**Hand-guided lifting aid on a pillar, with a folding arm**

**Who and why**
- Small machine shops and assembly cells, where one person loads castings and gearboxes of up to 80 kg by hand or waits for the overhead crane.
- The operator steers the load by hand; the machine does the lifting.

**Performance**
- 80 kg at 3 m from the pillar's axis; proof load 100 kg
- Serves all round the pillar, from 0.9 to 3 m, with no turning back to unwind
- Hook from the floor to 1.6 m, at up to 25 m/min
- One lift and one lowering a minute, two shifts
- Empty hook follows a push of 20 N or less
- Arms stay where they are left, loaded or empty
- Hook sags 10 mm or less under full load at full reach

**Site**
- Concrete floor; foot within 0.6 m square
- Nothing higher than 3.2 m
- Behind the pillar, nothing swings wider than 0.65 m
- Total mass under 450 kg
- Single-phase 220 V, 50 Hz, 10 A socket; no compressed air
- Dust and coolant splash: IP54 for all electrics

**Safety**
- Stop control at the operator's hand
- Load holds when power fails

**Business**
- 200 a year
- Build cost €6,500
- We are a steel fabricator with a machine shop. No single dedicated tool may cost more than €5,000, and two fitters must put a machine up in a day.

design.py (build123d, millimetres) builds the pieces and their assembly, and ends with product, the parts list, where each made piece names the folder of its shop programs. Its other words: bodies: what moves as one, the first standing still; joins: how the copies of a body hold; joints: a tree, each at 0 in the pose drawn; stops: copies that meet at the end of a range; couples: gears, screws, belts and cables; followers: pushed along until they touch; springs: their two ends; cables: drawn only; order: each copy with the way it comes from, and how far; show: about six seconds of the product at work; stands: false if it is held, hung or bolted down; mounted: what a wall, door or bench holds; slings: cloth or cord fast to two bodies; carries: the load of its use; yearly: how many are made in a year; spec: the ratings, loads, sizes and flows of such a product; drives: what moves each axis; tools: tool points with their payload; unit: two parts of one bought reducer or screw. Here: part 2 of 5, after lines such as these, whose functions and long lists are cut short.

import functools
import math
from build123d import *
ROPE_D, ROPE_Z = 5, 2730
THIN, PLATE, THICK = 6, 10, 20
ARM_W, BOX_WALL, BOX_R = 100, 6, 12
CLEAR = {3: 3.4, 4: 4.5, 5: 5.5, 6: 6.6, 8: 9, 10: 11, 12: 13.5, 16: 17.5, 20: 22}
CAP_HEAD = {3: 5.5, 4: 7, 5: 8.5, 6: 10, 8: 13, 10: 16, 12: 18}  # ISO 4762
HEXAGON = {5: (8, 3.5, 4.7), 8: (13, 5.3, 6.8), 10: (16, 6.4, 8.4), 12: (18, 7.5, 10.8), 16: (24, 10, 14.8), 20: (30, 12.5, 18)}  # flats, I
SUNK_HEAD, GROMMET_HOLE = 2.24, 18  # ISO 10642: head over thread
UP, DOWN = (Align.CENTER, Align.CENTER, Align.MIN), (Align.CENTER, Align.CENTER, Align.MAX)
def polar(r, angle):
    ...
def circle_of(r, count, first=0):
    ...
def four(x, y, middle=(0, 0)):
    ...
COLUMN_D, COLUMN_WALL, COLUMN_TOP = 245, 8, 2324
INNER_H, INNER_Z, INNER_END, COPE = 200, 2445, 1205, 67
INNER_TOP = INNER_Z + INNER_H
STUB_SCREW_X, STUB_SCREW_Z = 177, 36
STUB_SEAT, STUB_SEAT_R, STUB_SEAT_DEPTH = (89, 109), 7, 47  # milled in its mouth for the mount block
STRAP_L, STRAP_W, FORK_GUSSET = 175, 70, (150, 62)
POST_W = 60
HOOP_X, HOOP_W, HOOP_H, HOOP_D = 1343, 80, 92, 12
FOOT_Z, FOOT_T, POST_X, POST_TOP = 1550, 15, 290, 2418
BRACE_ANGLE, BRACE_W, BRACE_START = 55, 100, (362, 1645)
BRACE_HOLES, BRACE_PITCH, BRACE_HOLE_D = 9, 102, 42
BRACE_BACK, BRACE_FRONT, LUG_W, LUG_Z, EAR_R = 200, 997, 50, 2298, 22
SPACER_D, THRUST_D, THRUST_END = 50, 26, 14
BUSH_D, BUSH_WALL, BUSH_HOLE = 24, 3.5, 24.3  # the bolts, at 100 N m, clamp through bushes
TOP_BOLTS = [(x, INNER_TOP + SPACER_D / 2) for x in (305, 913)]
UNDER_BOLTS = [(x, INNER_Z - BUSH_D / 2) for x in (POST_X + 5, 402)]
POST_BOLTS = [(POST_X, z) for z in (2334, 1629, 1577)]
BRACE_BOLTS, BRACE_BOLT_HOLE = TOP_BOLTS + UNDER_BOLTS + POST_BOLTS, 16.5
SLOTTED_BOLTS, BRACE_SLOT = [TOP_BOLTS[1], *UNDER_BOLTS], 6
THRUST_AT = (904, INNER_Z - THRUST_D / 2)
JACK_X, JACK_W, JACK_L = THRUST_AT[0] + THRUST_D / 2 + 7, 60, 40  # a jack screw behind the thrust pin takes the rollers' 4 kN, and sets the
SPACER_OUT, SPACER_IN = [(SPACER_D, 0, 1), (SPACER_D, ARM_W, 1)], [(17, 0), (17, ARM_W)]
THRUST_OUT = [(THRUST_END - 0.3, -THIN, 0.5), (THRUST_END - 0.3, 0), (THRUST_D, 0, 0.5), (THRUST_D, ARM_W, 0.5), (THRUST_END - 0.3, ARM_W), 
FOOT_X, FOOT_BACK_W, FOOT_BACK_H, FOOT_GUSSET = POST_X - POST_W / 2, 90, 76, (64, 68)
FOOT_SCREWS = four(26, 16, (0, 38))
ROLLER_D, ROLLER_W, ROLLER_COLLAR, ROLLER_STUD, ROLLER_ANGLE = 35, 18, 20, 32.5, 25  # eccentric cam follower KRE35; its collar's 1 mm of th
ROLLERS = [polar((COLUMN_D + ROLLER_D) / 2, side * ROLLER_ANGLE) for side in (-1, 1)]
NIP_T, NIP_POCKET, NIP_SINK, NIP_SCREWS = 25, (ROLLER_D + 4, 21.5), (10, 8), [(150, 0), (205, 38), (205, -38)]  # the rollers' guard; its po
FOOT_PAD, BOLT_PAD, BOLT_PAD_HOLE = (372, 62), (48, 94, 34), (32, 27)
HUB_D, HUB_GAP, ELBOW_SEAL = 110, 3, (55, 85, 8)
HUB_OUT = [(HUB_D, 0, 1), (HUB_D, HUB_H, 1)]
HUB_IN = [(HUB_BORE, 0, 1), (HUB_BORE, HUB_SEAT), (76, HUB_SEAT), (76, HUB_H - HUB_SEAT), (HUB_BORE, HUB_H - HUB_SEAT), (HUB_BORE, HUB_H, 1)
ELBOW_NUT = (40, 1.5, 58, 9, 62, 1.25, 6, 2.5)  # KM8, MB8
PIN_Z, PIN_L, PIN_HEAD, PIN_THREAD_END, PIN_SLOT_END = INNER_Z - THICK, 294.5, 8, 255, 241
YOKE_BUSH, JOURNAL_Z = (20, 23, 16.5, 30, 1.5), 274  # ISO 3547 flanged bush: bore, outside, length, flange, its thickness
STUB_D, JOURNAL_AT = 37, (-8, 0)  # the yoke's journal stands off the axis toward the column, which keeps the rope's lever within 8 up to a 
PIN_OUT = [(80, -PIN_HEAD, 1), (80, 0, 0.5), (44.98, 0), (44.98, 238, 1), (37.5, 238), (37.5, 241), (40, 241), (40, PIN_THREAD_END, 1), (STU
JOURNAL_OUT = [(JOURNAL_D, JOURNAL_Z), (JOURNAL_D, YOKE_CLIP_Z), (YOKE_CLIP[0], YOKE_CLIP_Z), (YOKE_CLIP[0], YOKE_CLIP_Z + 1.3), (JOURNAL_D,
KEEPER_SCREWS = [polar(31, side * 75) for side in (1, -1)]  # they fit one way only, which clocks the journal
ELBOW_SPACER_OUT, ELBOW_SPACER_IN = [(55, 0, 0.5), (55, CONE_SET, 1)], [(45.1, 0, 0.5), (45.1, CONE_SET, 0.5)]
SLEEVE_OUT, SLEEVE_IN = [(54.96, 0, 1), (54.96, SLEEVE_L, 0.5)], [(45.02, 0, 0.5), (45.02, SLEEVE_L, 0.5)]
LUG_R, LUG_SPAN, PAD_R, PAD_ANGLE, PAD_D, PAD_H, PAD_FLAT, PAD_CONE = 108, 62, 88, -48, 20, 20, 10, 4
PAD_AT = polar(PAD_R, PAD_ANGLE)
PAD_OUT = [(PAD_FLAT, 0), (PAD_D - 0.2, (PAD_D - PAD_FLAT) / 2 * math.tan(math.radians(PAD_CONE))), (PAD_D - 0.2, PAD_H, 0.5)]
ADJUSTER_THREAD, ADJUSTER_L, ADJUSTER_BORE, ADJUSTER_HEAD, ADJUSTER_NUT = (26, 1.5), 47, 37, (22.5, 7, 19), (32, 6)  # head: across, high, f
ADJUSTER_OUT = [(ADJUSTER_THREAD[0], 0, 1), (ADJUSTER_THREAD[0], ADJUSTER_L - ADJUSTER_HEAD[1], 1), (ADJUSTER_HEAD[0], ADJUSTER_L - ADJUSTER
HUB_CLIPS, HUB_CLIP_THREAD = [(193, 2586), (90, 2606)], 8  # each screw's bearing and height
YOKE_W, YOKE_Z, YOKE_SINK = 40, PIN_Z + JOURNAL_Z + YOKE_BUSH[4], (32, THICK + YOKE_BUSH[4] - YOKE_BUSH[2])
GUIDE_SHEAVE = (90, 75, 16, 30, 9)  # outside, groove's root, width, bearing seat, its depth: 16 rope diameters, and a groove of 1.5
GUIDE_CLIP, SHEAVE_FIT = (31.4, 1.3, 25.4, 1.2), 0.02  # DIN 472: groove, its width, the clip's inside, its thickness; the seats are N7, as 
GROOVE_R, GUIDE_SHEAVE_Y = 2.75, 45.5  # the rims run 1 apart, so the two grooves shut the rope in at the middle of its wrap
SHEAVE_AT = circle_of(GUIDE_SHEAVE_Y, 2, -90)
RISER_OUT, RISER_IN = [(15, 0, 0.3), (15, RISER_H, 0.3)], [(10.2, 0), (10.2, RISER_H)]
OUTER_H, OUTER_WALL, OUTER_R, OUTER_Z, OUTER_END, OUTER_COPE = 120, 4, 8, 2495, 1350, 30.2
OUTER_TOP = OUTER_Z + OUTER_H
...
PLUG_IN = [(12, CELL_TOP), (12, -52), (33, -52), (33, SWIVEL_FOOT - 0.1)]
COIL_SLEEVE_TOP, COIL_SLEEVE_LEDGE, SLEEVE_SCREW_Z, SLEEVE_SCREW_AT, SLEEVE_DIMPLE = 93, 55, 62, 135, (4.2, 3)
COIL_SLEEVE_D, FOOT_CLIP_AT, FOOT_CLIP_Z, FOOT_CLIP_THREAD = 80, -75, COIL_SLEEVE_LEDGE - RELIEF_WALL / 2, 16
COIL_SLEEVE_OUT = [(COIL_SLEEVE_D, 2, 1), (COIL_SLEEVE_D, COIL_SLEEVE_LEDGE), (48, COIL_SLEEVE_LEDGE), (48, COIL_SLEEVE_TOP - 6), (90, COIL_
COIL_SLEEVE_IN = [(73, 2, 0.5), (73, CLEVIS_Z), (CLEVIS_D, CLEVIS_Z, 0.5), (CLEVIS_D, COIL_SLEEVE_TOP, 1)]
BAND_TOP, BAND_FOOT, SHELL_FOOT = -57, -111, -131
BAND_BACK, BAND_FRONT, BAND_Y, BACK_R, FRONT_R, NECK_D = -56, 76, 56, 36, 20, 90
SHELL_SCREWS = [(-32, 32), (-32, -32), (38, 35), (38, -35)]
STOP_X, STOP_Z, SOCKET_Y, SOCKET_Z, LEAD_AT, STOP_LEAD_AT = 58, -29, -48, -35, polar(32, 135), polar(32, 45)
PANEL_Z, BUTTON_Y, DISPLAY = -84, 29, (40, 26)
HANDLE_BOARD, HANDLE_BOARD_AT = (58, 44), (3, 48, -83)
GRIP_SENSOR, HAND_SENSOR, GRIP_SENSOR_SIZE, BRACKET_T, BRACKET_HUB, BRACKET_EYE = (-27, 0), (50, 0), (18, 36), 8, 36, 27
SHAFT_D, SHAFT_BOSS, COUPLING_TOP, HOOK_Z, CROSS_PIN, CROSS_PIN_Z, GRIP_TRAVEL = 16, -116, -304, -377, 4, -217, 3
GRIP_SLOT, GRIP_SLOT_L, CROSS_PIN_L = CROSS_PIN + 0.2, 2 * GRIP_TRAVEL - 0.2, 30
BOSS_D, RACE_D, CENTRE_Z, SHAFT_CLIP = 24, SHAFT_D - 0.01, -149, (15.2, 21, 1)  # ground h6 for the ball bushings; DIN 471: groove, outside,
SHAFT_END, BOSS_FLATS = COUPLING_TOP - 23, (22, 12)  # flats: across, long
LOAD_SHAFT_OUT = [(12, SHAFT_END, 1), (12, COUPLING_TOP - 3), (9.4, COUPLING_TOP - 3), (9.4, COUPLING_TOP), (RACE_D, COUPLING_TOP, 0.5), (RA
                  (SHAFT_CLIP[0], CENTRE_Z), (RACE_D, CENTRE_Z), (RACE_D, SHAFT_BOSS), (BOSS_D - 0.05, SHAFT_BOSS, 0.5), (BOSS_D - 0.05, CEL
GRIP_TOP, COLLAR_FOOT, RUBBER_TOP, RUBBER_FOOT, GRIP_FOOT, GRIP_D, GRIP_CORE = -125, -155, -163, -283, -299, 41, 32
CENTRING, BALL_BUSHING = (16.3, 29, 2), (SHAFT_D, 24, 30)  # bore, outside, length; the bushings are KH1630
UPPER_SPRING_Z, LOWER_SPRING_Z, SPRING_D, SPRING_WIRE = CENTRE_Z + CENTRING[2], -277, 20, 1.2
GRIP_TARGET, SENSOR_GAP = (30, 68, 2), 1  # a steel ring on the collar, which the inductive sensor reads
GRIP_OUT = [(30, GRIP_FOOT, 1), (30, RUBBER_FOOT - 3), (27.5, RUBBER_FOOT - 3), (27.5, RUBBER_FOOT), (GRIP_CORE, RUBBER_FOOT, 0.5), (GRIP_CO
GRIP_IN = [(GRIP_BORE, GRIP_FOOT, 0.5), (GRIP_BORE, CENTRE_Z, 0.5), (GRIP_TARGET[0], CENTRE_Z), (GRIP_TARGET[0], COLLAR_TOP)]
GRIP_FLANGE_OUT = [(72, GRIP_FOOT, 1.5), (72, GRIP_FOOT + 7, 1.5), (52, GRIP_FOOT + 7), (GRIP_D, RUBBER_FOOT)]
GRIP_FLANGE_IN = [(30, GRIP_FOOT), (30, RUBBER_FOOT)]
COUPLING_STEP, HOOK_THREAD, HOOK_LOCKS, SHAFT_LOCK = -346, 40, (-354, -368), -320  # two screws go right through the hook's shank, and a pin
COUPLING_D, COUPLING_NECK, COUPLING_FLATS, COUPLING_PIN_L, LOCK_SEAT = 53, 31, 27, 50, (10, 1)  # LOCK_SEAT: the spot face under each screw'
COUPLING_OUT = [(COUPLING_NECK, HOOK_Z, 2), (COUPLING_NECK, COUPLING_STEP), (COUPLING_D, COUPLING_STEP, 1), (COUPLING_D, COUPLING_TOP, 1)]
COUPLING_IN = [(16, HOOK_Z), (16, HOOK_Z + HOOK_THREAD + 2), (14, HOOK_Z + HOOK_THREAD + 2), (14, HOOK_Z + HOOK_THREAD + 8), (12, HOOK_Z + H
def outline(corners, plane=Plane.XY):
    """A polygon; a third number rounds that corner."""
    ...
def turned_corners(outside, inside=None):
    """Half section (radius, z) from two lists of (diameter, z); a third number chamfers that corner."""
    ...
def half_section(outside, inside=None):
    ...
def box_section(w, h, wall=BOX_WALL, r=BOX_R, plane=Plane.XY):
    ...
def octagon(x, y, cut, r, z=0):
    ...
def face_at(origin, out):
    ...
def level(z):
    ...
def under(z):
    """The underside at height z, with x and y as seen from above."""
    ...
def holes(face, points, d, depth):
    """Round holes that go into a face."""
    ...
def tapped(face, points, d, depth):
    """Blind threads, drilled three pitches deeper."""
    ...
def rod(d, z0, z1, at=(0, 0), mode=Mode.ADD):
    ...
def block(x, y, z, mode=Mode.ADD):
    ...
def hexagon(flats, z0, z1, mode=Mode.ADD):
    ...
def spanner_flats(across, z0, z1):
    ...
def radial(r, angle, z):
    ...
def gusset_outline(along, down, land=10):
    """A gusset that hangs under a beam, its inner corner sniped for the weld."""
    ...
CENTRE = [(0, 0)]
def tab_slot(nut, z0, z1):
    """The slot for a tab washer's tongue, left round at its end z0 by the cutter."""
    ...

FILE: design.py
def make_fork_strap():
    with BuildPart() as part:
        extrude(outline([(-STRAP_L, -STRAP_W / 2, 10), (0, -STRAP_W / 2), (0, STRAP_W / 2), (-STRAP_L, STRAP_W / 2, 10)]), PLATE)
    return part.part


def make_fork_gusset():
    with BuildPart() as part:
        extrude(gusset_outline(*FORK_GUSSET, land=8), PLATE)
    return part.part


def make_rope_hoop():
    r = HOOP_W / 2
    with BuildPart() as part:
        with BuildLine(Plane.YZ) as path:
            Line((-r, 0), (-r, HOOP_H - r))
            ThreePointArc((-r, HOOP_H - r), (0, HOOP_H), (r, HOOP_H - r))
            Line((r, HOOP_H - r), (r, 0))
        with BuildSketch():
            with Locations((0, -r)):
                Circle(HOOP_D / 2)
        sweep(path=path.line)
    return part.part


# ================================================================ brace
def on_diagonal(z, side):
    """The point at height z on the diagonal's upper (-1) or lower (1) edge."""
    angle = math.radians(BRACE_ANGLE)
    return BRACE_START[0] + (z - BRACE_START[1]) / math.tan(angle) + side * BRACE_W / 2 / math.sin(angle), z


def make_brace_plate():
    top, lug, ear = INNER_TOP + 3, (POST_X - LUG_W / 2, POST_X + LUG_W / 2), UNDER_BOLTS[1]
    ear_top, ear_foot, knee = TOP_BOLTS[0][1] + EAR_R, ear[1] - EAR_R, POST_BOLTS[1][1] + EAR_R
    corners = [(lug[0], FOOT_Z, 4), (*on_diagonal(FOOT_Z, 1), 6), on_diagonal(INNER_Z - 6, 1), (BRACE_FRONT, INNER_Z - 6, 8), (BRACE_FRONT, top, 4)]
    for x, _ in TOP_BOLTS[::-1]:
        corners += [(x + 52, top, 10), (x + 12, ear_top, 20), (x - 12, ear_top, 20), (x - 52, top, 10)]
    corners += [(BRACE_BACK + 34, top, 3), (BRACE_BACK + 30, top + 14, 4), (BRACE_BACK, top + 14, 4), (BRACE_BACK, INNER_Z + 12, 4), (lug[0], INNER_Z + 6, 30),
                (lug[0], LUG_Z, 8), (lug[1], LUG_Z, 8), (lug[1], ear_foot, 8), (ear[0] + 14, ear_foot, 20), (ear[0] + 44, INNER_Z, 10),
                (*on_diagonal(INNER_Z, -1), 30), on_diagonal(knee, -1), (lug[0], knee, 16)]
    step = polar(BRACE_PITCH, BRACE_ANGLE)
    with BuildPart() as part:
        extrude(outline([(x - POST_X, z - INNER_Z, *r) for x, z, *r in corners]), THIN)
        face = Plane(origin=(-POST_X, -INNER_Z, THIN))
        holes(face, [(BRACE_START[0] + k * step[0], BRACE_START[1] + k * step[1]) for k in range(BRACE_HOLES)], BRACE_HOLE_D, THIN)
        holes(face, [TOP_BOLTS[0], *POST_BOLTS], BRACE_BOLT_HOLE, THIN)
        with BuildSketch(face):
            with Locations(*SLOTTED_BOLTS):
                SlotCenterToCenter(BRACE_SLOT, BRACE_BOLT_HOLE, rotation=90)
        extrude(amount=-THIN, mode=Mode.SUBTRACT)
        holes(face, [THRUST_AT], THRUST_END, THIN)
    return part.part


def make_brace_post():
    with BuildPart() as part:
        extrude(box_section(POST_W, ARM_W), POST_TOP - FOOT_Z)
        holes(Plane.XZ.offset(ARM_W / 2), [(0, z - FOOT_Z) for _, z in POST_BOLTS], BUSH_HOLE, ARM_W)
        holes(Plane.YZ.offset(2 * BOX_WALL - POST_W / 2), [(y, z + FOOT_T) for y, z in FOOT_SCREWS], 6, 2 * BOX_WALL)
    return part.part


def make_brace_spacer():
    with BuildPart() as part:
        revolve(half_section(SPACER_OUT, SPACER_IN), Axis.Z)
    return part.part


def make_brace_bush():
    with BuildPart() as part:
        rod(BUSH_D, 0, ARM_W)
        holes(level(ARM_W), CENTRE, BUSH_D - 2 * BUSH_WALL, ARM_W)
    return part.part


def make_jack_block():
    with BuildPart() as part:
        Box(JACK_W, THRUST_D, THICK, align=UP)
        holes(level(THICK), CENTRE, 12, THICK)
    return part.part


def make_thrust_pin():
    with BuildPart() as part:
        revolve(half_section(THRUST_OUT), Axis.Z)
    return part.part


def foot_outline(z=0):
    (x, y), side = ROLLERS[1], FOOT_BACK_W / 2
    return outline([(FOOT_X, -side), (FOOT_X, side), (x + 10, y + 24, 20), (x - 24, y + 24, 8), (x - 24, -y - 24, 8), (x + 10, -y - 24, 20)], level(z))


def make_foot_plate():
    with BuildPart() as part:
        with BuildSketch():
            add(foot_outline())
            Circle(COLUMN_D / 2 + 3, mode=Mode.SUBTRACT)
        extrude(amount=FOOT_T)
        holes(level(FOOT_T), ROLLERS, ROLLER_COLLAR, FOOT_T)
        tapped(under(0), NIP_SCREWS, 5, 10)
    return part.part


def make_roller_guard():
    """Fills the room round the rollers, so that no finger gets between them and the pipe."""
    with BuildPart() as part:
        with BuildSketch():
            add(foot_outline())
            Circle(COLUMN_D / 2 + 3, mode=Mode.SUBTRACT)
        extrude(amount=NIP_T)
        holes(level(NIP_T), ROLLERS, *NIP_POCKET)
        holes(under(0), NIP_SCREWS, CLEAR[5], NIP_T)
        holes(under(0), NIP_SCREWS, *NIP_SINK)
    return part.part


def make_foot_pad():
    """Foam round the foot and the rollers' guard, and under the brace's end."""
    (x, y), back = ROLLERS[1], FOOT_X - 6
    far, side = FOOT_PAD
    with BuildPart() as part:
        extrude(outline([(back, -side), (back, side), (x + 12, y + 36, 12), (x - 16, y + 36, 4), (x - 16, -y - 36, 4), (x + 12, -y - 36, 12)], level(-NIP_T)), NIP_T + FOOT_T)
        block((back - 10, far), (-side, side), (-NIP_T, 0))
        extrude(foot_outline(-NIP_T), NIP_T + FOOT_T, mode=Mode.SUBTRACT)
    return part.part


def make_bolt_pad():
    """Foam over the heads or nuts of the brace's two lower bolts."""
    with BuildPart() as part:
        Box(*BOLT_PAD, align=UP)
        holes(under(0), circle_of((POST_BOLTS[1][1] - POST_BOLTS[2][1]) / 2, 2, 90), *BOLT_PAD_HOLE)
    return part.part


def make_foot_back():
    side = FOOT_BACK_W / 2
    with BuildPart() as part:
        extrude(outline([(-side, 0), (side, 0), (side, FOOT_BACK_H, 6), (-side, FOOT_BACK_H, 6)]), PLATE)
        holes(level(PLATE), FOOT_SCREWS, CLEAR[6], PLATE)
    return part.part


def make_foot_gusset():
    with BuildPart() as part:
        extrude(gusset_outline(*FOOT_GUSSET, land=8), PLATE)
    return part.part


# ================================================================ elbow
def make_elbow_hub():
    with BuildPart() as part:
        revolve(half_section(HUB_OUT, HUB_IN), Axis.Z)
        for angle, z in HUB_CLIPS:
            tapped(radial(HUB_D / 2, angle, z - INNER_Z - HUB_GAP), CENTRE, 5, HUB_CLIP_THREAD)
    return part.part


def make_elbow_pin():
    with BuildPart() as part:
        revolve(half_section(PIN_OUT), Axis.Z)
        revolve(half_section(JOURNAL_OUT).moved(Pos(*JOURNAL_AT)), Axis((*JOURNAL_AT, 0), (0, 0, 1)))
        with Locations(Plane.XY.rotated((180, 0, 0)).offset(PIN_HEAD)), Locations(*KEEPER_SCREWS):
            CounterSinkHole(CLEAR[6] / 2, SUNK_HEAD * 3, PIN_HEAD, 90)
        extrude(tab_slot(ELBOW_NUT, PIN_SLOT_END, JOURNAL_Z), 6, mode=Mode.SUBTRACT)
    return part.part


def make_elbow_spacer():
    with BuildPart() as part:
        revolve(half_section(ELBOW_SPACER_OUT, ELBOW_SPACER_IN), Axis.Z)
    return part.part


def make_elbow_sleeve():
    with BuildPart() as part:
        revolve(half_section(SLEEVE_OUT, SLEEVE_IN), Axis.Z)
    return part.part


def make_damper_lug():
    with BuildPart() as part:
        with BuildSketch():
            Circle(LUG_R)
            add(outline([(0, 0), polar(3 * LUG_R, -LUG_SPAN), polar(3 * LUG_R, LUG_SPAN)]), mode=Mode.INTERSECT)
            Circle(HUB_D / 2, mode=Mode.SUBTRACT)
        extrude(amount=THICK)
        holes(level(THICK), [PAD_AT], ADJUSTER_THREAD[0], THICK)
    return part.part


def make_damper_pad():
    with BuildPart() as part:
        revolve(half_section(PAD_OUT), Axis.Z)
    return part.part


def make_damper_adjuster():
    """A hollow screw that houses the spring and guides the pad."""
    with BuildPart() as part:
        revolve(half_section(ADJUSTER_OUT), Axis.Z)
        holes(under(0), CENTRE, PAD_D, ADJUSTER_BORE)
        spanner_flats(ADJUSTER_HEAD[2], ADJUSTER_L - ADJUSTER_HEAD[1], ADJUSTER_L)
    return part.part


def make_sheave_yoke():
    """It swivels on the elbow pin like a castor, and the rope turns it to half the fold."""
    with BuildPart() as part:
        with BuildSketch():
            SlotCenterToCenter(2 * GUIDE_SHEAVE_Y, YOKE_W, rotation=90)
        extrude(amount=THICK)
        holes(level(THICK), SHEAVE_AT, 10, THICK)
        with Locations(level(THICK)):
            CounterBoreHole(YOKE_BUSH[1] / 2, YOKE_SINK[0] / 2, YOKE_SINK[1])
    return part.part


def make_sheave_riser():
    with BuildPart() as part:
        revolve(half_section(RISER_OUT, RISER_IN), Axis.Z)
    return part.part


def sheave_lines(outside, root, width, seat, depth, hub=None):
    """A sheave's blank: the bearings go in from below, against a shoulder, and a circlip shuts them in."""
    rim, end = [(outside, -width / 2, 0.5), (outside, width / 2, 0.5)], (hub[1] if hub else width) / 2
    if hub:
        rim = [(hub[0], -end, 0.5), (hub[0], -width / 2), *rim, (hub[0], width / 2), (hub[0], end, 0.5)]
    return rim, [(seat - SHEAVE_FIT, -end, 0.5), (seat - SHEAVE_FIT, depth / 2), (seat - 4, depth / 2), (seat - 4, end)]


GROOVE_FLARE = 20


def rope_groove(outside, root):
    """A round-bottomed groove with open flanks."""
    centre, (dr, dz) = root / 2 + GROOVE_R, polar(GROOVE_R, 90 + GROOVE_FLARE)
    mouth = dz + (outside / 2 + 1 - centre - dr) * math.tan(math.radians(GROOVE_FLARE))
    with BuildSketch(Plane.XZ) as sketch:
        with BuildLine():
            ThreePointArc((centre + dr, dz), (root / 2, 0), (centre + dr, -dz))
            Polyline((centre + dr, -dz), (outside / 2 + 1, -mouth), (outside / 2 + 1, mouth), (centre + dr, dz))
        make_face()
    return sketch.sketch


def make_elbow_sheave():
    with BuildPart() as part:
        revolve(half_section(*sheave_lines(*GUIDE_SHEAVE)), Axis.Z)
        holes(level(-GUIDE_SHEAVE[4] / 2), CENTRE, *GUIDE_CLIP[:2])  # the circlip's groove
        revolve(rope_groove(*GUIDE_SHEAVE[:2]), Axis.Z, mode=Mode.SUBTRACT)
    return part.part


# ================================================================ outer arm and nose
def make_outer_tube():
    with BuildPart() as part:
        extrude(box_section(ARM_W, OUTER_H, OUTER_WALL, OUTER_R, Plane.YZ.offset(OUTER_COPE)), OUTER_END - OUTER_COPE)
        holes(level(OUTER_H / 2), CENTRE, HUB_D, OUTER_H)
        holes(under(-OUTER_H / 2), [(VENT_X, 0)], 6, 2 * OUTER_WALL)  # vent
    return part.part


def make_root_gusset():
    toe, reach = LUG_R - HUB_D / 2, ROOT_GUSSET_END - HUB_D / 2
    with BuildPart() as part:
        extrude(outline([(0, -ROOT_DROP), (toe, -ROOT_DROP), (reach, (reach - toe) * math.tan(math.radians(ROOT_SLOPE)) - ROOT_DROP), (reach, 0), (0, 0)]), PLATE)
    return part.part


def make_root_strap():
    """The gusset's flange."""
    with BuildPart() as part:
        Box(*ROOT_STRAP, THIN, align=(Align.MIN, Align.CENTER, Align.MIN))
    return part.part


def make_tube_cap():
    with BuildPart() as part:
        with BuildSketch():
            RectangleRounded(ARM_W - OUTER_WALL, OUTER_H - OUTER_WALL, OUTER_R - OUTER_WALL / 2)
        extrude(amount=THIN)
    return part.part


def make_nose_cheek():
    corners = [(NOSE_BACK, OUTER_Z - 3, 3), (NOSE_HEEL, OUTER_Z - 3, 8), (NOSE_FRONT, NOSE_CHIN, 12), (NOSE_FRONT, NOSE_TOP, 16), (NOSE_RIDGE, NOSE_TOP, 20), (NOSE_BACK, OUTER_TOP - 3, 3)]
    with BuildPart() as part:
        extrude(outline([(x - TIP_X, z - TIP_Z, r) for x, z, r in corners]), THIN)
        holes(level(THIN), CENTRE, TIP_PIN_D + 0.3, THIN)
    return part.part


def make_nose_front():
    with BuildPart() as part:
        Box(ARM_W, FRONT_H, THIN, align=UP)
        holes(level(THIN), FRONT_HOLES, 6, THIN)
    return part.part


def make_rope_keeper():
    with BuildPart() as part:
        Box(KEEPER_W, ARM_W + THIN, THIN, align=UP)
    return part.part


def make_nose_shelf():
    with BuildPart() as part:
        with BuildSketch():
            Rectangle(SHELF_BACK, ARM_W, align=(Align.MAX, Align.CENTER))
            Circle(SHELF_D / 2)
        extrude(amount=THIN)
        holes(level(THIN), CENTRE, 20, THIN)
        holes(level(THIN), ANCHOR_SCREWS, CLEAR[4], THIN)
    return part.part


def make_tip_sheave():
    with BuildPart() as part:
        revolve(half_section(*sheave_lines(*TIP_SHEAVE, TIP_HUB)), Axis.Z)
        holes(level(-TIP_SHEAVE[4] / 2), CENTRE, *TIP_CLIP[:2])  # the circlip's groove
        revolve(rope_groove(*TIP_SHEAVE[:2]), Axis.Z, mode=Mode.SUBTRACT)
    return part.part


def make_tip_pin():
    with BuildPart() as part:
        revolve(half_section(TIP_PIN_OUT), Axis.Z)
    return part.part


def make_tip_spacer():
    with BuildPart() as part:
        revolve(half_section(TIP_SPACER_OUT, TIP_SPACER_IN), Axis.Z)
    return part.part


def make_coil_anchor():
    with BuildPart() as part:
        revolve(half_section(ANCHOR_OUT, ANCHOR_IN), Axis.Z)
        holes(level(0), ANCHOR_SCREWS, 4, ANCHOR_FLANGE)
        holes(radial(ANCHOR_WAIST / 2, 180, -SOCKET_DROP), CENTRE, 12, 10)  # M12x1 for the lead's socket
        for angle in LID_SCREWS:
            holes(radial(ANCHOR_D / 2, angle, LID_SPIGOT / 2 - ANCHOR_DEPTH), CENTRE, CLEAR[4], 10)
    return part.part


def make_anchor_lid():
    """Closes the coil anchor; its tube guides the rope."""
    *corners, throat, mouth = turned_corners(LID_OUT, LID_IN)
    with BuildPart() as part:
        with BuildSketch(Plane.XZ):
            with BuildLine():
                Polyline(mouth, *corners, throat)
                TangentArc(throat, mouth, tangent=(0, -1))
            make_face()
        revolve(axis=Axis.Z)
        with Locations(level(LID_SPIGOT)), Locations((TAIL_R, 0)):
            CounterBoreHole(RELIEF_HOLE / 2, RELIEF_ROOM / 2, LID_SPIGOT + LID_T - RELIEF_WALL)
        for angle in LID_SCREWS:
            tapped(radial(LID_OUT[2][0] / 2, angle, LID_SPIGOT / 2), CENTRE, 4, LID_SCREW_DEPTH)
    return part.part


# ================================================================ hoist
def about_drum(points):
    return [(x, DRUM_Y + y) for x, y in points]


@functools.cache
def side_plate(outside):
    """What both plates of the hoist's frame share. outside: the height of the face that bears the cover, 0 or SIDE_T."""
    outer, inner = (level(SIDE_T), under(0))[::1 if outside else -1]
    with BuildPart() as part:
        extrude(octagon(CASE_X, CASE_Y, CASE_CUT, CASE_R), SIDE_T)
        chamfer(part.edges().group_by(Axis.Z)[0] + part.edges().group_by(Axis.Z)[-1], CASE_EDGE)
        holes(inner, DOWELS, DOWEL_SLIP, DOWEL_DEPTH)
        holes(inner, RAILS, RAIL_D + 0.05, RAIL_DEPTH)
        holes(outer, [SWITCH_AT], 12, SIDE_T)  # M12x1 for a limit switch
        holes(outer, [WAY_AT], WAY_D, SIDE_T)
        holes(outer, BRIDGE_SCREWS, CLEAR[8], SIDE_T)
        tapped(outer, COVER_SCREWS, 4, SIDE_THREAD)
        with Locations(*[face_at((x, y, outside), (0, 0, 1 if outside else -1)) for x, y in BARS]):
            CounterSinkHole(CLEAR[8] / 2, SUNK_HEAD * 4, SIDE_T, 90)
    return part.part


def make_bearing_plate():
    outer = level(SIDE_T)
    with BuildPart() as part:
        add(side_plate(SIDE_T))
        holes(outer, [(0, DRUM_Y)], SEAT_PILOT, SIDE_T)
        with Locations(outer), Locations(*about_drum(SEAT_SCREWS)):
            CounterSinkHole(CLEAR[6] / 2, SUNK_HEAD * 3, SIDE_T, 90)
        tapped(outer, TRAY_SCREWS + sum(FITTING_SCREWS, []) + [EARTH_AT], 4, SIDE_THREAD)
        tapped(outer, FAN_SCREWS, 3, FAN_THREAD)
        holes(outer, [MAINS_AT, SIGNAL_WAY], LEAD_WAY_D, SIDE_T)
    return part.part


def make_motor_plate():
    with BuildPart() as part:
        add(side_plate(0))
        holes(under(0), [(0, DRUM_Y)], REDUCER_PILOT, SIDE_T)
        holes(under(0), about_drum(REDUCER_SCREWS), 8, SIDE_T)
        holes(under(0), [FINAL_SWITCH_AT], 12, SIDE_T)  # M12x1 for the final limit switch
        tapped(level(SIDE_T), about_drum(SHROUD_SCREWS), 4, SHROUD_THREAD)
    return part.part


def make_bearing_seat():
    with BuildPart() as part:
        revolve(half_section(SEAT_OUT, SEAT_IN), Axis.Z)
        holes(level(FLOOR), SEAT_SCREWS, 6, FLOOR - DRUM_BEARING_Z)
    return part.part


def make_hoist_bridge():
    """The frame's front wall: it holds the side plates apart and carries the hoist on the mount block."""
    with BuildPart() as part:
        with BuildSketch():
            Rectangle(2 * FLOOR, BRIDGE_L)
            with Locations((0, WEAR_Y)):
                SlotOverall(*ROPE_SLOT, mode=Mode.SUBTRACT)
        extrude(amount=THICK)
        holes(level(THICK), BRIDGE_MOUNT, 8, THICK)
        holes(level(THICK), [(-GLAND_Z, SIGNAL_Y)], 16, THICK)  # M16x1.5 for a gland
        tapped(level(THICK), BRIDGE_WEAR, 4, SIDE_THREAD)
        for side in (-1, 1):
            for _, y in BRIDGE_SCREWS:
                tapped(face_at((side * FLOOR, y, THICK / 2), (side, 0, 0)), CENTRE, 8, FRAME_THREAD)
            for _, y in DOWELS:
                holes(face_at((side * FLOOR, y, THICK / 2), (side, 0, 0)), CENTRE, 6, DOWEL_DEPTH)
    return part.part


def make_frame_bar():
    with BuildPart() as part:
        Box(BAR_W, BAR_W, 2 * FLOOR)
        tapped(level(FLOOR), CENTRE, 8, FRAME_THREAD)
        tapped(under(-FLOOR), CENTRE, 8, FRAME_THREAD)
        for side in (-1, 1):
            tapped(face_at((0, BAR_W / 2, side * CASING_SCREW_Z), (0, 1, 0)), CENTRE, 4, SIDE_THREAD)
    return part.part


@functools.cache
def casing_half():
    """One half of the band between the side plates, lying on its back."""
    def line(inset):
        x, cut, r = CASING_X - inset, CASING_CUT - inset * (2 - math.sqrt(2)), CASING_R - inset
        return [(-x, CASING_LEGS[0]), (-x, inset + cut, r), (cut - x, inset, r), (x - cut, inset, r), (x, inset + cut, r), (x, CASING_LEGS[1])]

    with BuildPart() as part:
        extrude(outline(line(0) + line(CASING_T)[::-1], Plane.XZ), CASING_W / 2, both=True)
        holes(under(0), CASING_SCREWS, CLEAR[4], CASING_T)
    return part.part


def make_upper_casing():
    with BuildPart() as part:
        add(casing_half())
    return part.part


def make_lower_casing():
    with BuildPart() as part:
        add(casing_half())
        holes(under(0), [CASING_GLAND], GLAND_HOLE, CASING_T)
    return part.part


@functools.cache
def cover_form(grow):
    """The cover's faceted body: grow 0 is its inside, COVER_T its outside."""
    inset = COVER_R + COVER_T
    corner = (COVER_X + COVER_Y - COVER_CUT) / math.sqrt(2)
    walls = [(0, COVER_X, 16), (45, corner, 24), (90, COVER_Y, 20), (135, corner, 24), (180, COVER_X, 16), (225, corner, 42), (270, COVER_Y, 48), (315, corner, 42)]  # bearing, distance, lean above the skirt
    facets = [((0, 0, COVER_H), (*polar(math.sin(math.radians(COVER_ROOF)), a), math.cos(math.radians(COVER_ROOF)))) for a in (0, 180)]
    for bearing, distance, lean in walls:
        for z, tilt in ((0, COVER_DRAFT), (COVER_SKIRT, lean)):
            out, rise = polar(1, tilt)
            facets.append(((*polar(distance - z * math.tan(math.radians(COVER_DRAFT)), bearing), z), (*polar(out, bearing), rise)))
    with BuildPart() as part:
        block((-2 * COVER_X, 2 * COVER_X), (-2 * COVER_Y, 2 * COVER_Y), (-20, 2 * COVER_H))
        for origin, normal in facets:
            split(bisect_by=face_at(origin, normal).offset(-inset), keep=Keep.BOTTOM)
        offset(amount=COVER_R + grow, kind=Kind.ARC)
    return part.part


def cover_flange():
    return octagon(COVER_X + COVER_FLANGE, COVER_Y + COVER_FLANGE, COVER_EAR, 18)


def make_hoist_cover():
    with BuildPart() as part:
        add(cover_form(COVER_T))
        split(bisect_by=Plane.XY)
        extrude(cover_flange(), COVER_T)
        add(cover_form(0), mode=Mode.SUBTRACT)
        holes(level(COVER_T), COVER_SCREWS, CLEAR[5], COVER_T)
    return part.part


MOUNT_W, MOUNT_H = STUB_SEAT[0] - 0.2, STUB_SEAT[1] - 0.4


def make_mount_block():
    with BuildPart() as part:
        with BuildSketch():
            RectangleRounded(MOUNT_W, MOUNT_H, STUB_SEAT_R)
        extrude(amount=MOUNT_L)
        chamfer(part.edges().group_by(Axis.Z)[-1], 1)
        with Locations(level(MOUNT_L)), Locations(*MOUNT_SCREWS):
            CounterBoreHole(CLEAR[8] / 2, M8_SINK[0] / 2, M8_SINK[1])
        for side in (-1, 1):
            for y in (-STUB_SCREW_Z, STUB_SCREW_Z):
                tapped(face_at((side * MOUNT_W / 2, y, MOUNT_TAP_Z), (side, 0, 0)), CENTRE, 12, MOUNT_TAP_DEPTH)
    return part.part

def make_drum():
    with BuildPart() as turn:
        with BuildLine() as helix:
            Helix(LEAD, LEAD, GROOVE_FLOOR + DRUM_GROOVE_R, center=(0, 0, GROOVE_START))
        with BuildSketch(Plane.XZ):
            with Locations((GROOVE_FLOOR + DRUM_GROOVE_R, GROOVE_START)):
                Circle(DRUM_GROOVE_R)
        sweep(path=helix.line, is_frenet=True)
    with BuildPart() as part:
        rod(DRUM_D, DRUM_OPEN, DRUM_RELIEF)
        for k in range(GROOVE_TURNS):
            add(turn.part.moved(Pos(0, 0, k * LEAD)), mode=Mode.SUBTRACT)
        revolve(half_section(DRUM_OUT[2:]), Axis.Z)
        revolve(outline([(0, DRUM_OPEN), *turned_corners(DRUM_OUT, DRUM_IN)[:-8:-1], (0, DRUM_L)], Plane.XZ), Axis.Z, mode=Mode.SUBTRACT)
        block((0, KEYWAY), (-KEY_W / 2, KEY_W / 2), (DRUM_FLOOR, DRUM_L), Mode.SUBTRACT)
        block((-DRUM_D, -RETAINER_FLAT), (-DRUM_D, DRUM_D), (DRUM_LAND, DRUM_END), Mode.SUBTRACT)
        for y in (-RETAINER_SCREW, RETAINER_SCREW):
            tapped(face_at((-RETAINER_FLAT, y, RETAINER_Z), (-1, 0, 0)), CENTRE, 8, RETAINER_DEPTH)
    return part.part


def shroud_section(outer, z0, z1):
    return half_section([(2 * outer, z0), (2 * outer, z1)], [(2 * SHROUD_R, z0), (2 * SHROUD_R, z1)]).rotate(Axis.Z, SHROUD_ARC[0])


def make_drum_shroud():
    """Open where the rope leaves and the guide runs."""
    with BuildPart() as part:
        revolve(shroud_section(SHROUD_R + SHROUD_T, THIN - FLOOR, SHROUD_END), Axis.Z, SHROUD_ARC[1])
    return part.part


def make_shroud_foot():
    with BuildPart() as part:
        revolve(shroud_section(SHROUD_FOOT_R, 0, THIN), Axis.Z, SHROUD_ARC[1])
        holes(under(0), SHROUD_SCREWS, CLEAR[4], THIN)
    return part.part


def make_rope_retainer():
    """Its lip squeezes the rope's last turn by a quarter in the drum's end groove; the two dead turns leave it 190 N to hold."""
    with BuildPart() as part:
        block((-RETAINER_L / 2, RETAINER_L / 2), (DRUM_RELIEF + 1 - RETAINER_Z, DRUM_END - RETAINER_Z), (0, RETAINER_H))
        block((-RETAINER_L, RETAINER_L), (DRUM_RELIEF - RETAINER_Z, DRUM_LAND + 0.5 - RETAINER_Z), (0, RETAINER_LIP), Mode.SUBTRACT)
        holes(level(RETAINER_H), circle_of(RETAINER_SCREW, 2), CLEAR[8], RETAINER_H)
    return part.part


def make_end_washer():
    with BuildPart() as part:
        revolve(half_section(END_WASHER_OUT, END_WASHER_IN), Axis.Z)
    return part.part


def make_guide_rail():
    with BuildPart() as part:
        rod(RAIL_D, -RAIL_L / 2, RAIL_L / 2)
    return part.part


FOLLOWER_X = GROOVE_FLOOR + FOLLOWER_GAP


def make_rope_guide():
    with BuildPart() as part:
        extrude(outline([(GUIDE_X[i], GUIDE_Y[j], 4) for i, j in ((0, 0), (1, 0), (1, 1), (0, 1))], level(-GUIDE_T / 2)), GUIDE_T)
        holes(level(GUIDE_T / 2), [(RAIL_X, y) for y in RAIL_Y], RAIL_D + 0.2, GUIDE_T)
        holes(level(GUIDE_T / 2), TARGETS, TARGET_HOLE, GUIDE_T)
        holes(Plane.YZ.offset(GUIDE_X[1]), [(DRUM_PITCH_D / 2, 0)], ROPE_D + 2, GUIDE_X[1] - GUIDE_X[0])
        holes(face_at((GUIDE_X[0], 0, -LEAD / 4), (-1, 0, 0)), CENTRE, ROPE_D, FOLLOWER_X + FOLLOWER_L - GUIDE_X[0])
    return part.part


def make_guide_follower():
    """Its ball nose lies in the groove like the rope."""
    with BuildPart() as part:
        revolve(half_section([(FOLLOWER_D, FOLLOWER_D / 2), FOLLOWER_OUT[1]]), Axis.Z)
        Sphere(FOLLOWER_D / 2, align=UP)
    return part.part


def make_wear_ring():
    with BuildPart() as part:
        with BuildSketch():
            RectangleRounded(WEAR_L, WEAR_W, 6)
            SlotOverall(*WEAR_SLOT, mode=Mode.SUBTRACT)
        extrude(amount=WEAR_T)
        holes(level(WEAR_T), circle_of(WEAR_SCREW, 2), CLEAR[4], WEAR_T)
    return part.part


SUPPLY_SCREWS = [(s * SUPPLY_SCREW, SUPPLY_Z) for s in (-1, 1)]
STANDOFFS = [(y, MAIN_BOARD_Z + z) for y, z in MAIN_BOARD_HOLES]


def make_electrics_tray():
    with BuildPart() as part:
        extrude(outline([(TRAY_BACK, 0), (TRAY_X, 0, 2 * TRAY_T), (TRAY_X, TRAY_H), (TRAY_X - TRAY_T, TRAY_H), (TRAY_X - TRAY_T, TRAY_T, TRAY_T), (TRAY_BACK, TRAY_T)], Plane.XZ), TRAY_W / 2, both=True)
        holes(level(TRAY_T), TRAY_SCREWS + FITTING_SCREWS[0], CLEAR[4], TRAY_T)
        holes(Plane.YZ.offset(TRAY_X), SUPPLY_SCREWS, CLEAR[3], TRAY_T)
        holes(Plane.YZ.offset(TRAY_X), STANDOFFS, STANDOFF_HOLE, TRAY_T)
    return part.part


def make_control_board():
    with BuildPart() as part:
        Box(*MAIN_BOARD, BOARD_T, align=UP)
        holes(level(BOARD_T), MAIN_BOARD_HOLES, 3.2, BOARD_T)
    return part.part


# ================================================================ handle
def make_swivel_shaft():
    with BuildPart() as part:
        revolve(half_section(SWIVEL_OUT), Axis.Z)
        block((-CLEVIS_D, CLEVIS_D), (-CLEVIS_SLOT / 2, CLEVIS_SLOT / 2), (CLEVIS_FLOOR, CLEVIS_TOP), Mode.SUBTRACT)
        holes(Plane.XZ.offset(CLEVIS_D / 2), [(0, EYE_Z)], EYE_PIN, CLEVIS_D / 2)
        holes(Plane.XZ, [(0, EYE_Z)], EYE_THREAD, CLEVIS_D / 2)
        extrude(tab_slot(SWIVEL_NUT, SWIVEL_SLOT_END, SWIVEL_END), 6, mode=Mode.SUBTRACT)
        holes(radial(CLEVIS_D / 2, SLEEVE_SCREW_AT, SLEEVE_SCREW_Z), CENTRE, *SLEEVE_DIMPLE)
    return part.part


def make_eye_pin():
    with BuildPart() as part:
        revolve(half_section(EYE_PIN_OUT), Axis.Z)
        with Locations(level(EYE_PIN_END)):
            Box(2 * EYE_PIN, *EYE_PIN_SLOT, align=DOWN, mode=Mode.SUBTRACT)
    return part.part


def make_swivel_spacer():
    with BuildPart() as part:
        revolve(half_section(SWIVEL_SPACER_OUT, SWIVEL_SPACER_IN), Axis.Z)
    return part.part


def make_swivel_housing():
    with BuildPart() as part:
        revolve(half_section(HOUSING_OUT, HOUSING_IN), Axis.Z)
        tapped(level(-SHELL_T), TOP_SCREWS, 4, HOUSING_THREAD)
        tapped(under(SWIVEL_BASE), RETAINER_SCREWS, 4, HOUSING_THREAD)
    return part.part


def make_swivel_retainer():
    with BuildPart() as part:
        revolve(half_section(PLUG_OUT, PLUG_IN), Axis.Z)
        holes(level(SWIVEL_BASE), RETAINER_SCREWS, CLEAR[4], 8)
        holes(radial(SWIVEL_D / 2, 180, CELL_LOCKS[0]), CENTRE, 5, SWIVEL_D / 2)
    return part.part


def make_coil_sleeve():
    """Covers the eye's pin, so that it can't unscrew, and holds the coiled cable's lower end."""
    with BuildPart() as part:
        revolve(half_section(COIL_SLEEVE_OUT, COIL_SLEEVE_IN), Axis.Z)
        holes(level(COIL_SLEEVE_LEDGE), [(TAIL_R, 0)], RELIEF_HOLE, COIL_SLEEVE_LEDGE - CLEVIS_Z)
        holes(radial(COIL_SLEEVE_OUT[2][0] / 2, SLEEVE_SCREW_AT, SLEEVE_SCREW_Z), CENTRE, 4, 12)
        tapped(radial(COIL_SLEEVE_D / 2, FOOT_CLIP_AT, FOOT_CLIP_Z), CENTRE, 4, FOOT_CLIP_THREAD)
    return part.part


def band_plan(inset, z):
    back, front, y = BAND_BACK + inset, BAND_FRONT - inset, BAND_Y - inset
    return outline([(front, y, FRONT_R - inset), (back, y, BACK_R - inset), (back, -y, BACK_R - inset), (front, -y, FRONT_R - inset)], level(z))


def neck_plan(d, z):
    return outline([(x, y, d / 2 - 4) for x, y in four(d / 2, d / 2)], level(z))


def shell_lip(z0, z1):
    """The lip that sets a shell in the band."""
    with BuildPart() as lip:
        extrude(band_plan(SHELL_T + 0.3, z0), z1 - z0)
        extrude(band_plan(2 * SHELL_T, z0), z1 - z0, mode=Mode.SUBTRACT)
    return lip.part


def make_upper_shell():
    stop, socket = Plane.YZ.offset(STOP_X).shift_origin((STOP_X, 0, STOP_Z)), face_at((0, SOCKET_Y, SOCKET_Z), (0, -1, 0))
    board_x, board_y, board_z = HANDLE_BOARD_AT
    with BuildPart() as part:
        loft([band_plan(2, BAND_TOP), neck_plan(NECK_D - 4, 0)], ruled=True)
        for face, d in ((stop, 32), (socket, 27)):
            with Locations(face):
                Cylinder(d / 2, 16, align=DOWN)
        with BuildPart(mode=Mode.SUBTRACT):
            loft([band_plan(2 * SHELL_T, BAND_TOP), neck_plan(NECK_D - 10, -SHELL_T)], ruled=True)
            for at in SHELL_SCREWS:
                rod(9, BAND_TOP, 0, at, Mode.SUBTRACT)
            for face, d in ((stop, 32), (socket, 27)):
                with Locations(face.offset(-SHELL_T)):
                    Cylinder(d / 2, 20, align=UP, mode=Mode.SUBTRACT)
        for face, d, hole in ((stop, 27, 16.2), (socket, 22, 12.2)):
            holes(face.offset(20), CENTRE, d, 20)
            holes(face.offset(-SHELL_T), CENTRE, d - 2, 14)
            holes(face, CENTRE, hole, SHELL_T)
        add(shell_lip(BAND_TOP - 3, BAND_TOP))
        block((board_x - 8, board_x + 8), (board_y - 2, BAND_Y - 5), (board_z + HANDLE_BOARD[1] / 2 + 0.3, BAND_TOP))  # keeps the board in its slots
        holes(level(0), CENTRE, 26, SHELL_T)
        holes(level(0), TOP_SCREWS, CLEAR[4], SHELL_T)
        holes(level(0), [LEAD_AT, STOP_LEAD_AT], 6, SHELL_T)
        holes(under(BAND_TOP), SHELL_SCREWS, 4, 8)  # for heat-set inserts
    return part.part


def make_handle_band():
    x, y, z = HANDLE_BOARD_AT
    half_w, half_h = HANDLE_BOARD[0] / 2, HANDLE_BOARD[1] / 2
    front = Plane.YZ.offset(BAND_FRONT)
    with BuildPart() as part:
        extrude(band_plan(0, BAND_FOOT), BAND_TOP - BAND_FOOT)
        chamfer(part.edges().group_by(Axis.Z)[0] + part.edges().group_by(Axis.Z)[-1], 1.5)
        extrude(band_plan(SHELL_T, BAND_FOOT), BAND_TOP - BAND_FOOT, mode=Mode.SUBTRACT)
        for side in (-1, 1):  # slots for the board
            block((x + side * (half_w - 2), x + side * (half_w + 2)), (y - BOARD_T - 2, BAND_Y - 2), (z - half_h - 2, z + half_h))
        block((x - half_w - 0.2, x + half_w + 0.2), (y - BOARD_T - 0.2, y + 0.2), (z - half_h, z + half_h), Mode.SUBTRACT)
        block((BAND_FRONT - SHELL_T, BAND_FRONT), (2.8 - DISPLAY[0] / 2, DISPLAY[0] / 2 - 2.8), (PANEL_Z + 2.8 - DISPLAY[1] / 2, PANEL_Z + DISPLAY[1] / 2 - 2.8), Mode.SUBTRACT)
        holes(front, [(s * BUTTON_Y, PANEL_Z) for s in (-1, 1)], 12.2, SHELL_T + 1)
    return part.part


SENSOR_WALL, SENSOR_BOSS = 3, 27


def make_lower_shell():
    """With its four screws out it slides down over the grip, and the band with it."""
    with BuildPart() as outside:
        loft([neck_plan(NECK_D - 6, SHELL_FOOT), band_plan(2, BAND_FOOT)], ruled=True)
    with BuildPart() as part:
        add(outside.part)
        with BuildPart(mode=Mode.SUBTRACT):
            loft([neck_plan(NECK_D - 14, SHELL_FOOT + SHELL_T), band_plan(2 * SHELL_T + 2, BAND_FOOT)], ruled=True)
            for at in SHELL_SCREWS:
                rod(10, SHELL_FOOT, BAND_FOOT, at, Mode.SUBTRACT)
            rod(SENSOR_BOSS, SHELL_FOOT, BAND_FOOT, HAND_SENSOR, Mode.SUBTRACT)
        add(shell_lip(BAND_FOOT, BAND_FOOT + 3))
        for at in SHELL_SCREWS:
            rod(10, BAND_FOOT, BAND_TOP - 0.2, at)
        holes(under(SHELL_FOOT), CENTRE, 71, GRIP_TOP + GRIP_TRAVEL + 2 - SHELL_FOOT)
        holes(level(BAND_TOP), SHELL_SCREWS, CLEAR[3], 6)
        holes(level(BAND_TOP - 6), SHELL_SCREWS, 6.6, BAND_TOP - 6 - SHELL_FOOT)
        holes(level(BAND_FOOT), [HAND_SENSOR], 12.4, SENSOR_WALL)  # the sensor stands between two nuts
        holes(level(BAND_FOOT - SENSOR_WALL), [HAND_SENSOR], 22, BAND_FOOT - SHELL_FOOT)
    return part.part


def make_handle_board():
    with BuildPart() as part:
        Box(*HANDLE_BOARD, BOARD_T, align=UP)
    return part.part


def make_load_shaft():
    with BuildPart() as part:
        revolve(half_section(LOAD_SHAFT_OUT), Axis.Z)
        tapped(level(CELL_FOOT), CENTRE, 12, CELL_THREAD)
        holes(Plane.XZ.offset(SHAFT_D / 2), [(0, CROSS_PIN_Z), (0, SHAFT_LOCK)], CROSS_PIN, SHAFT_D)
        spanner_flats(BOSS_FLATS[0], CELL_FOOT - BOSS_FLATS[1], CELL_FOOT)
        holes(radial(BOSS_D / 2, 0, CELL_LOCKS[1]), CENTRE, 5, BOSS_D / 2)
    return part.part


def make_sensor_bracket():
    with BuildPart() as part:
        with BuildSketch():
            Circle(BRACKET_HUB / 2)
            with Locations((GRIP_SENSOR[0] / 2, 0)):
                SlotCenterToCenter(-GRIP_SENSOR[0], BRACKET_EYE)
        extrude(amount=BRACKET_T)
        holes(level(BRACKET_T), CENTRE, BOSS_D, BRACKET_T)
        holes(level(BRACKET_T), [GRIP_SENSOR], GRIP_SENSOR_SIZE[0], BRACKET_T)  # M18x1
        holes(radial(BRACKET_HUB / 2, 0, BRACKET_T / 2), CENTRE, 4, BRACKET_HUB / 2)
    return part.part


def make_centring_washer():
    with BuildPart() as part:
        rod(CENTRING[1], 0, CENTRING[2])
        holes(under(0), CENTRE, CENTRING[0], CENTRING[2])
    return part.part


def make_grip_sleeve():
    with BuildPart() as part:
        revolve(half_section(GRIP_OUT, GRIP_IN), Axis.Z)
        with BuildSketch(Plane.XZ):  # the cross pin's slots
            with Locations((0, CROSS_PIN_Z)):
                SlotCenterToCenter(GRIP_SLOT_L, GRIP_SLOT, rotation=90)
        extrude(amount=GRIP_CORE, both=True, mode=Mode.SUBTRACT)
    return part.part


def make_grip_target():
    with BuildPart() as part:
        rod(GRIP_TARGET[1], 0, GRIP_TARGET[2])
        holes(under(0), CENTRE, GRIP_TARGET[0], GRIP_TARGET[2])
    return part.part


def make_grip_rubber():
    with BuildPart() as part:
        rod(GRIP_D, RUBBER_FOOT, RUBBER_TOP)
        holes(level(RUBBER_TOP), CENTRE, GRIP_CORE, RUBBER_TOP - RUBBER_FOOT)
    return part.part


def make_grip_flange():
    with BuildPart() as part:
        revolve(half_section(GRIP_FLANGE_OUT, GRIP_FLANGE_IN), Axis.Z)
    return part.part


UPPER_SPRING_L, LOWER_SPRING_L = SHAFT_BOSS - UPPER_SPRING_Z, LOWER_SPRING_Z - COUPLING_TOP


def make_upper_spring():
    with BuildPart() as part:
        rod(SPRING_D, 0, UPPER_SPRING_L)
        holes(under(0), CENTRE, SPRING_D - 2 * SPRING_WIRE, UPPER_SPRING_L)
    return part.part


def make_lower_spring():
    with BuildPart() as part:
        rod(SPRING_D, 0, LOWER_SPRING_L)
        holes(under(0), CENTRE, SPRING_D - 2 * SPRING_WIRE, LOWER_SPRING_L)
    return part.part


def make_hook_coupling():
    with BuildPart() as part:
        revolve(half_section(COUPLING_OUT, COUPLING_IN), Axis.Z)
        for z in HOOK_LOCKS:
            for d, depth in (LOCK_SEAT, (CLEAR[5], COUPLING_NECK / 2), (5, COUPLING_NECK)):
                holes(radial(COUPLING_NECK / 2, 180, z), CENTRE, d, depth)
        holes(Plane.XZ.offset(COUPLING_D / 2), [(0, SHAFT_LOCK)], CROSS_PIN, COUPLING_D)
        spanner_flats(COUPLING_FLATS, HOOK_Z, HOOK_LOCKS[0])
    return part.part


# ================================================================ bought parts
@functools.cache
def cap_screw(d, length):
    with BuildPart() as part:
        revolve(half_section([(d, -length, d / 10), (d, 0), (CAP_HEAD[d], 0), (CAP_HEAD[d], d, d / 10)]), Axis.Z)
        hexagon(0.8 * d, 0.45 * d, d, Mode.SUBTRACT)
    return part.part


@functools.cache
def button_screw(d, length):
    with BuildPart() as part:
        revolve(half_section([(d, -length, d / 10), (d, 0), (1.9 * d, 0), (1.9 * d, 0.1 * d), (1.6 * d, 0.3 * d), (0.9 * d, 0.55 * d)]), Axis.Z)
        hexagon(0.62 * d, 0.2 * d, d, Mode.SUBTRACT)
    return part.part


@functools.cache
def sunk_screw(d, length):
    with BuildPart() as part:
        revolve(half_section([(d, -length, d / 10), (d, -0.62 * d), (SUNK_HEAD * d, 0)]), Axis.Z)
        hexagon(0.64 * d, -0.4 * d, 0, Mode.SUBTRACT)
    return part.part


def set_screw(d, length):
    with BuildPart() as part:
        revolve(half_section([(d, -length, d / 8), (d, 0)]), Axis.Z)
        hexagon(d / 2, -d / 2, 0, Mode.SUBTRACT)
    return part.part


@functools.cache
def hex_bolt(d, length):
    with BuildPart() as part:
        revolve(half_section([(d, -length, 0.6), (d, 0)]), Axis.Z)
        hexagon(HEXAGON[d][0], 0, HEXAGON[d][1])
    return part.part


@functools.cache
def nut(d, flats=None, height=None):
    with BuildPart() as part:
        hexagon(flats or HEXAGON[d][0], 0, height or HEXAGON[d][2])
        holes(under(0), CENTRE, d, 2 * d)
    return part.part


@functools.cache
def ring(bore, outside, height, z=0):
    with BuildPart() as part:
        rod(outside, z, z + height)
        holes(under(z), CENTRE, bore, height)
    return part.part


@functools.cache
def pin(d, length):
    with BuildPart() as part:
        revolve(half_section([(d, 0, d / 10), (d, length, d / 10)]), Axis.Z)
    return part.part


def race(bore, outside, width, inner):
    """One ring of a sealed ball bearing."""
    split_at = bore + 0.32 * (outside - bore)
    with BuildPart() as part:
        if inner:
            revolve(half_section([(split_at, 0), (split_at, width)], [(bore, 0, 0.5), (bore, width, 0.5)]), Axis.Z)
        else:
            revolve(half_section([(outside, 0, 0.5), (outside, width, 0.5)], [(split_at + 0.1, 0), (split_at + 0.1, width)]), Axis.Z)
    return part.part


def taper_race(bore, outside, width, cone, cup, inner):
    """Cone with its rollers, or cup, of a tapered roller bearing; the cone's back is at z = 0."""
    wide, narrow = outside - 0.16 * (outside - bore), outside - 0.36 * (outside - bore)
    at_cone_end = wide + (narrow - wide) * (cone - width + cup) / cup
    with BuildPart() as part:
        if inner:
            revolve(half_section([(bore + 0.4 * (outside - bore), 0), (bore + 0.4 * (outside - bore), 3), (wide - 0.06, width - cup), (at_cone_end - 0.06, cone)], [(bore, 0, 1), (bore, cone, 1)]), Axis.Z)
        else:
            revolve(half_section([(outside, width - cup, 0.5), (outside, width, 1)], [(wide, width - cup), (narrow, width)]), Axis.Z)
    return part.part


def lip_seal(bore, outside, width):
    with BuildPart() as part:
        revolve(outline([(bore / 2 + 2, 0), (outside / 2, 0), (outside / 2, width), (outside / 2 - 2, width), (outside / 2 - 2, 2), (bore / 2 + 4, 2), (bore / 2 + 3, width - 1), (bore / 2, width - 2), (bore / 2, width - 3)], Plane.XZ), Axis.Z)
    return part.part


def lock_nut(thread, pitch, outside, height, washer, thickness, tab, tongue):
    with BuildPart() as part:
        revolve(half_section([(outside, 0, tab / 4), (outside, height, 0.5)], [(thread, 0), (thread, height)]), Axis.Z)
        with PolarLocations(outside / 2, 4, 45):
            Box(tab - 1, tab, 2 * height, mode=Mode.SUBTRACT)
    return part.part


def tab_washer(thread, pitch, nut_d, height, outside, thickness, tab, tongue):
    with BuildPart() as part:
        add(ring(thread + 0.2, outside, thickness))
        block((thread / 2 - tongue, thread / 2 + 1), (0.2 - tab / 2, tab / 2 - 0.2), (0, thickness))
        with PolarLocations(outside / 2, 13):
            Box(6, 0.6 * tab, 2 * thickness, mode=Mode.SUBTRACT)
    return part.part


def circlip(groove, outside, thickness):
    with BuildPart() as part:
        add(ring(groove, outside, thickness))
        block((0, outside), (-1, 1), (0, thickness), Mode.SUBTRACT)
    return part.part


def bore_clip(groove, width, inside, thickness):
    """A circlip for a bore; its face is at z = 0."""
    with BuildPart() as part:
        add(ring(inside, groove, thickness, -thickness))
        block((0, groove), (-3, 3), (-thickness, 0), Mode.SUBTRACT)
    return part.part


def make_yoke_bush():
    bore, outside, length, flange, thickness = YOKE_BUSH
    with BuildPart() as part:
        revolve(half_section([(flange, 0), (flange, thickness), (outside, thickness), (outside, length, 0.5)], [(bore, 0, 0.5), (bore, length, 0.3)]), Axis.Z)
    return part.part


def make_ball_bushing():
    bore, outside, length = BALL_BUSHING
    with BuildPart() as part:
        revolve(half_section([(outside, 0, 0.8), (outside, length, 0.8)], [(bore + 0.02, 0, 0.5), (bore + 0.02, length, 0.5)]), Axis.Z)
    return part.part


def make_gland():
    with BuildPart() as part:
        revolve(half_section([(16, -8), (16, 0), (15.2, 0), (15.2, 5.5), (21.2, 5.5), (21.2, 25, 3)]), Axis.Z)
        hexagon(19, 0, 3.5)
        holes(level(25), CENTRE, 9, 33)
    return part.part


def cable_entry(hole, cables):
    """A split rubber plug that seals cables in a side plate; its flange lies on z = 0."""
    with BuildPart() as part:
        revolve(half_section([(hole, 1 - SIDE_T, 1), (hole, 0), (hole + 4, 0), (hole + 4, 2, 1)]), Axis.Z)
        for at, d in cables:
            holes(level(2), [at], d, SIDE_T + 1)
    return part.part
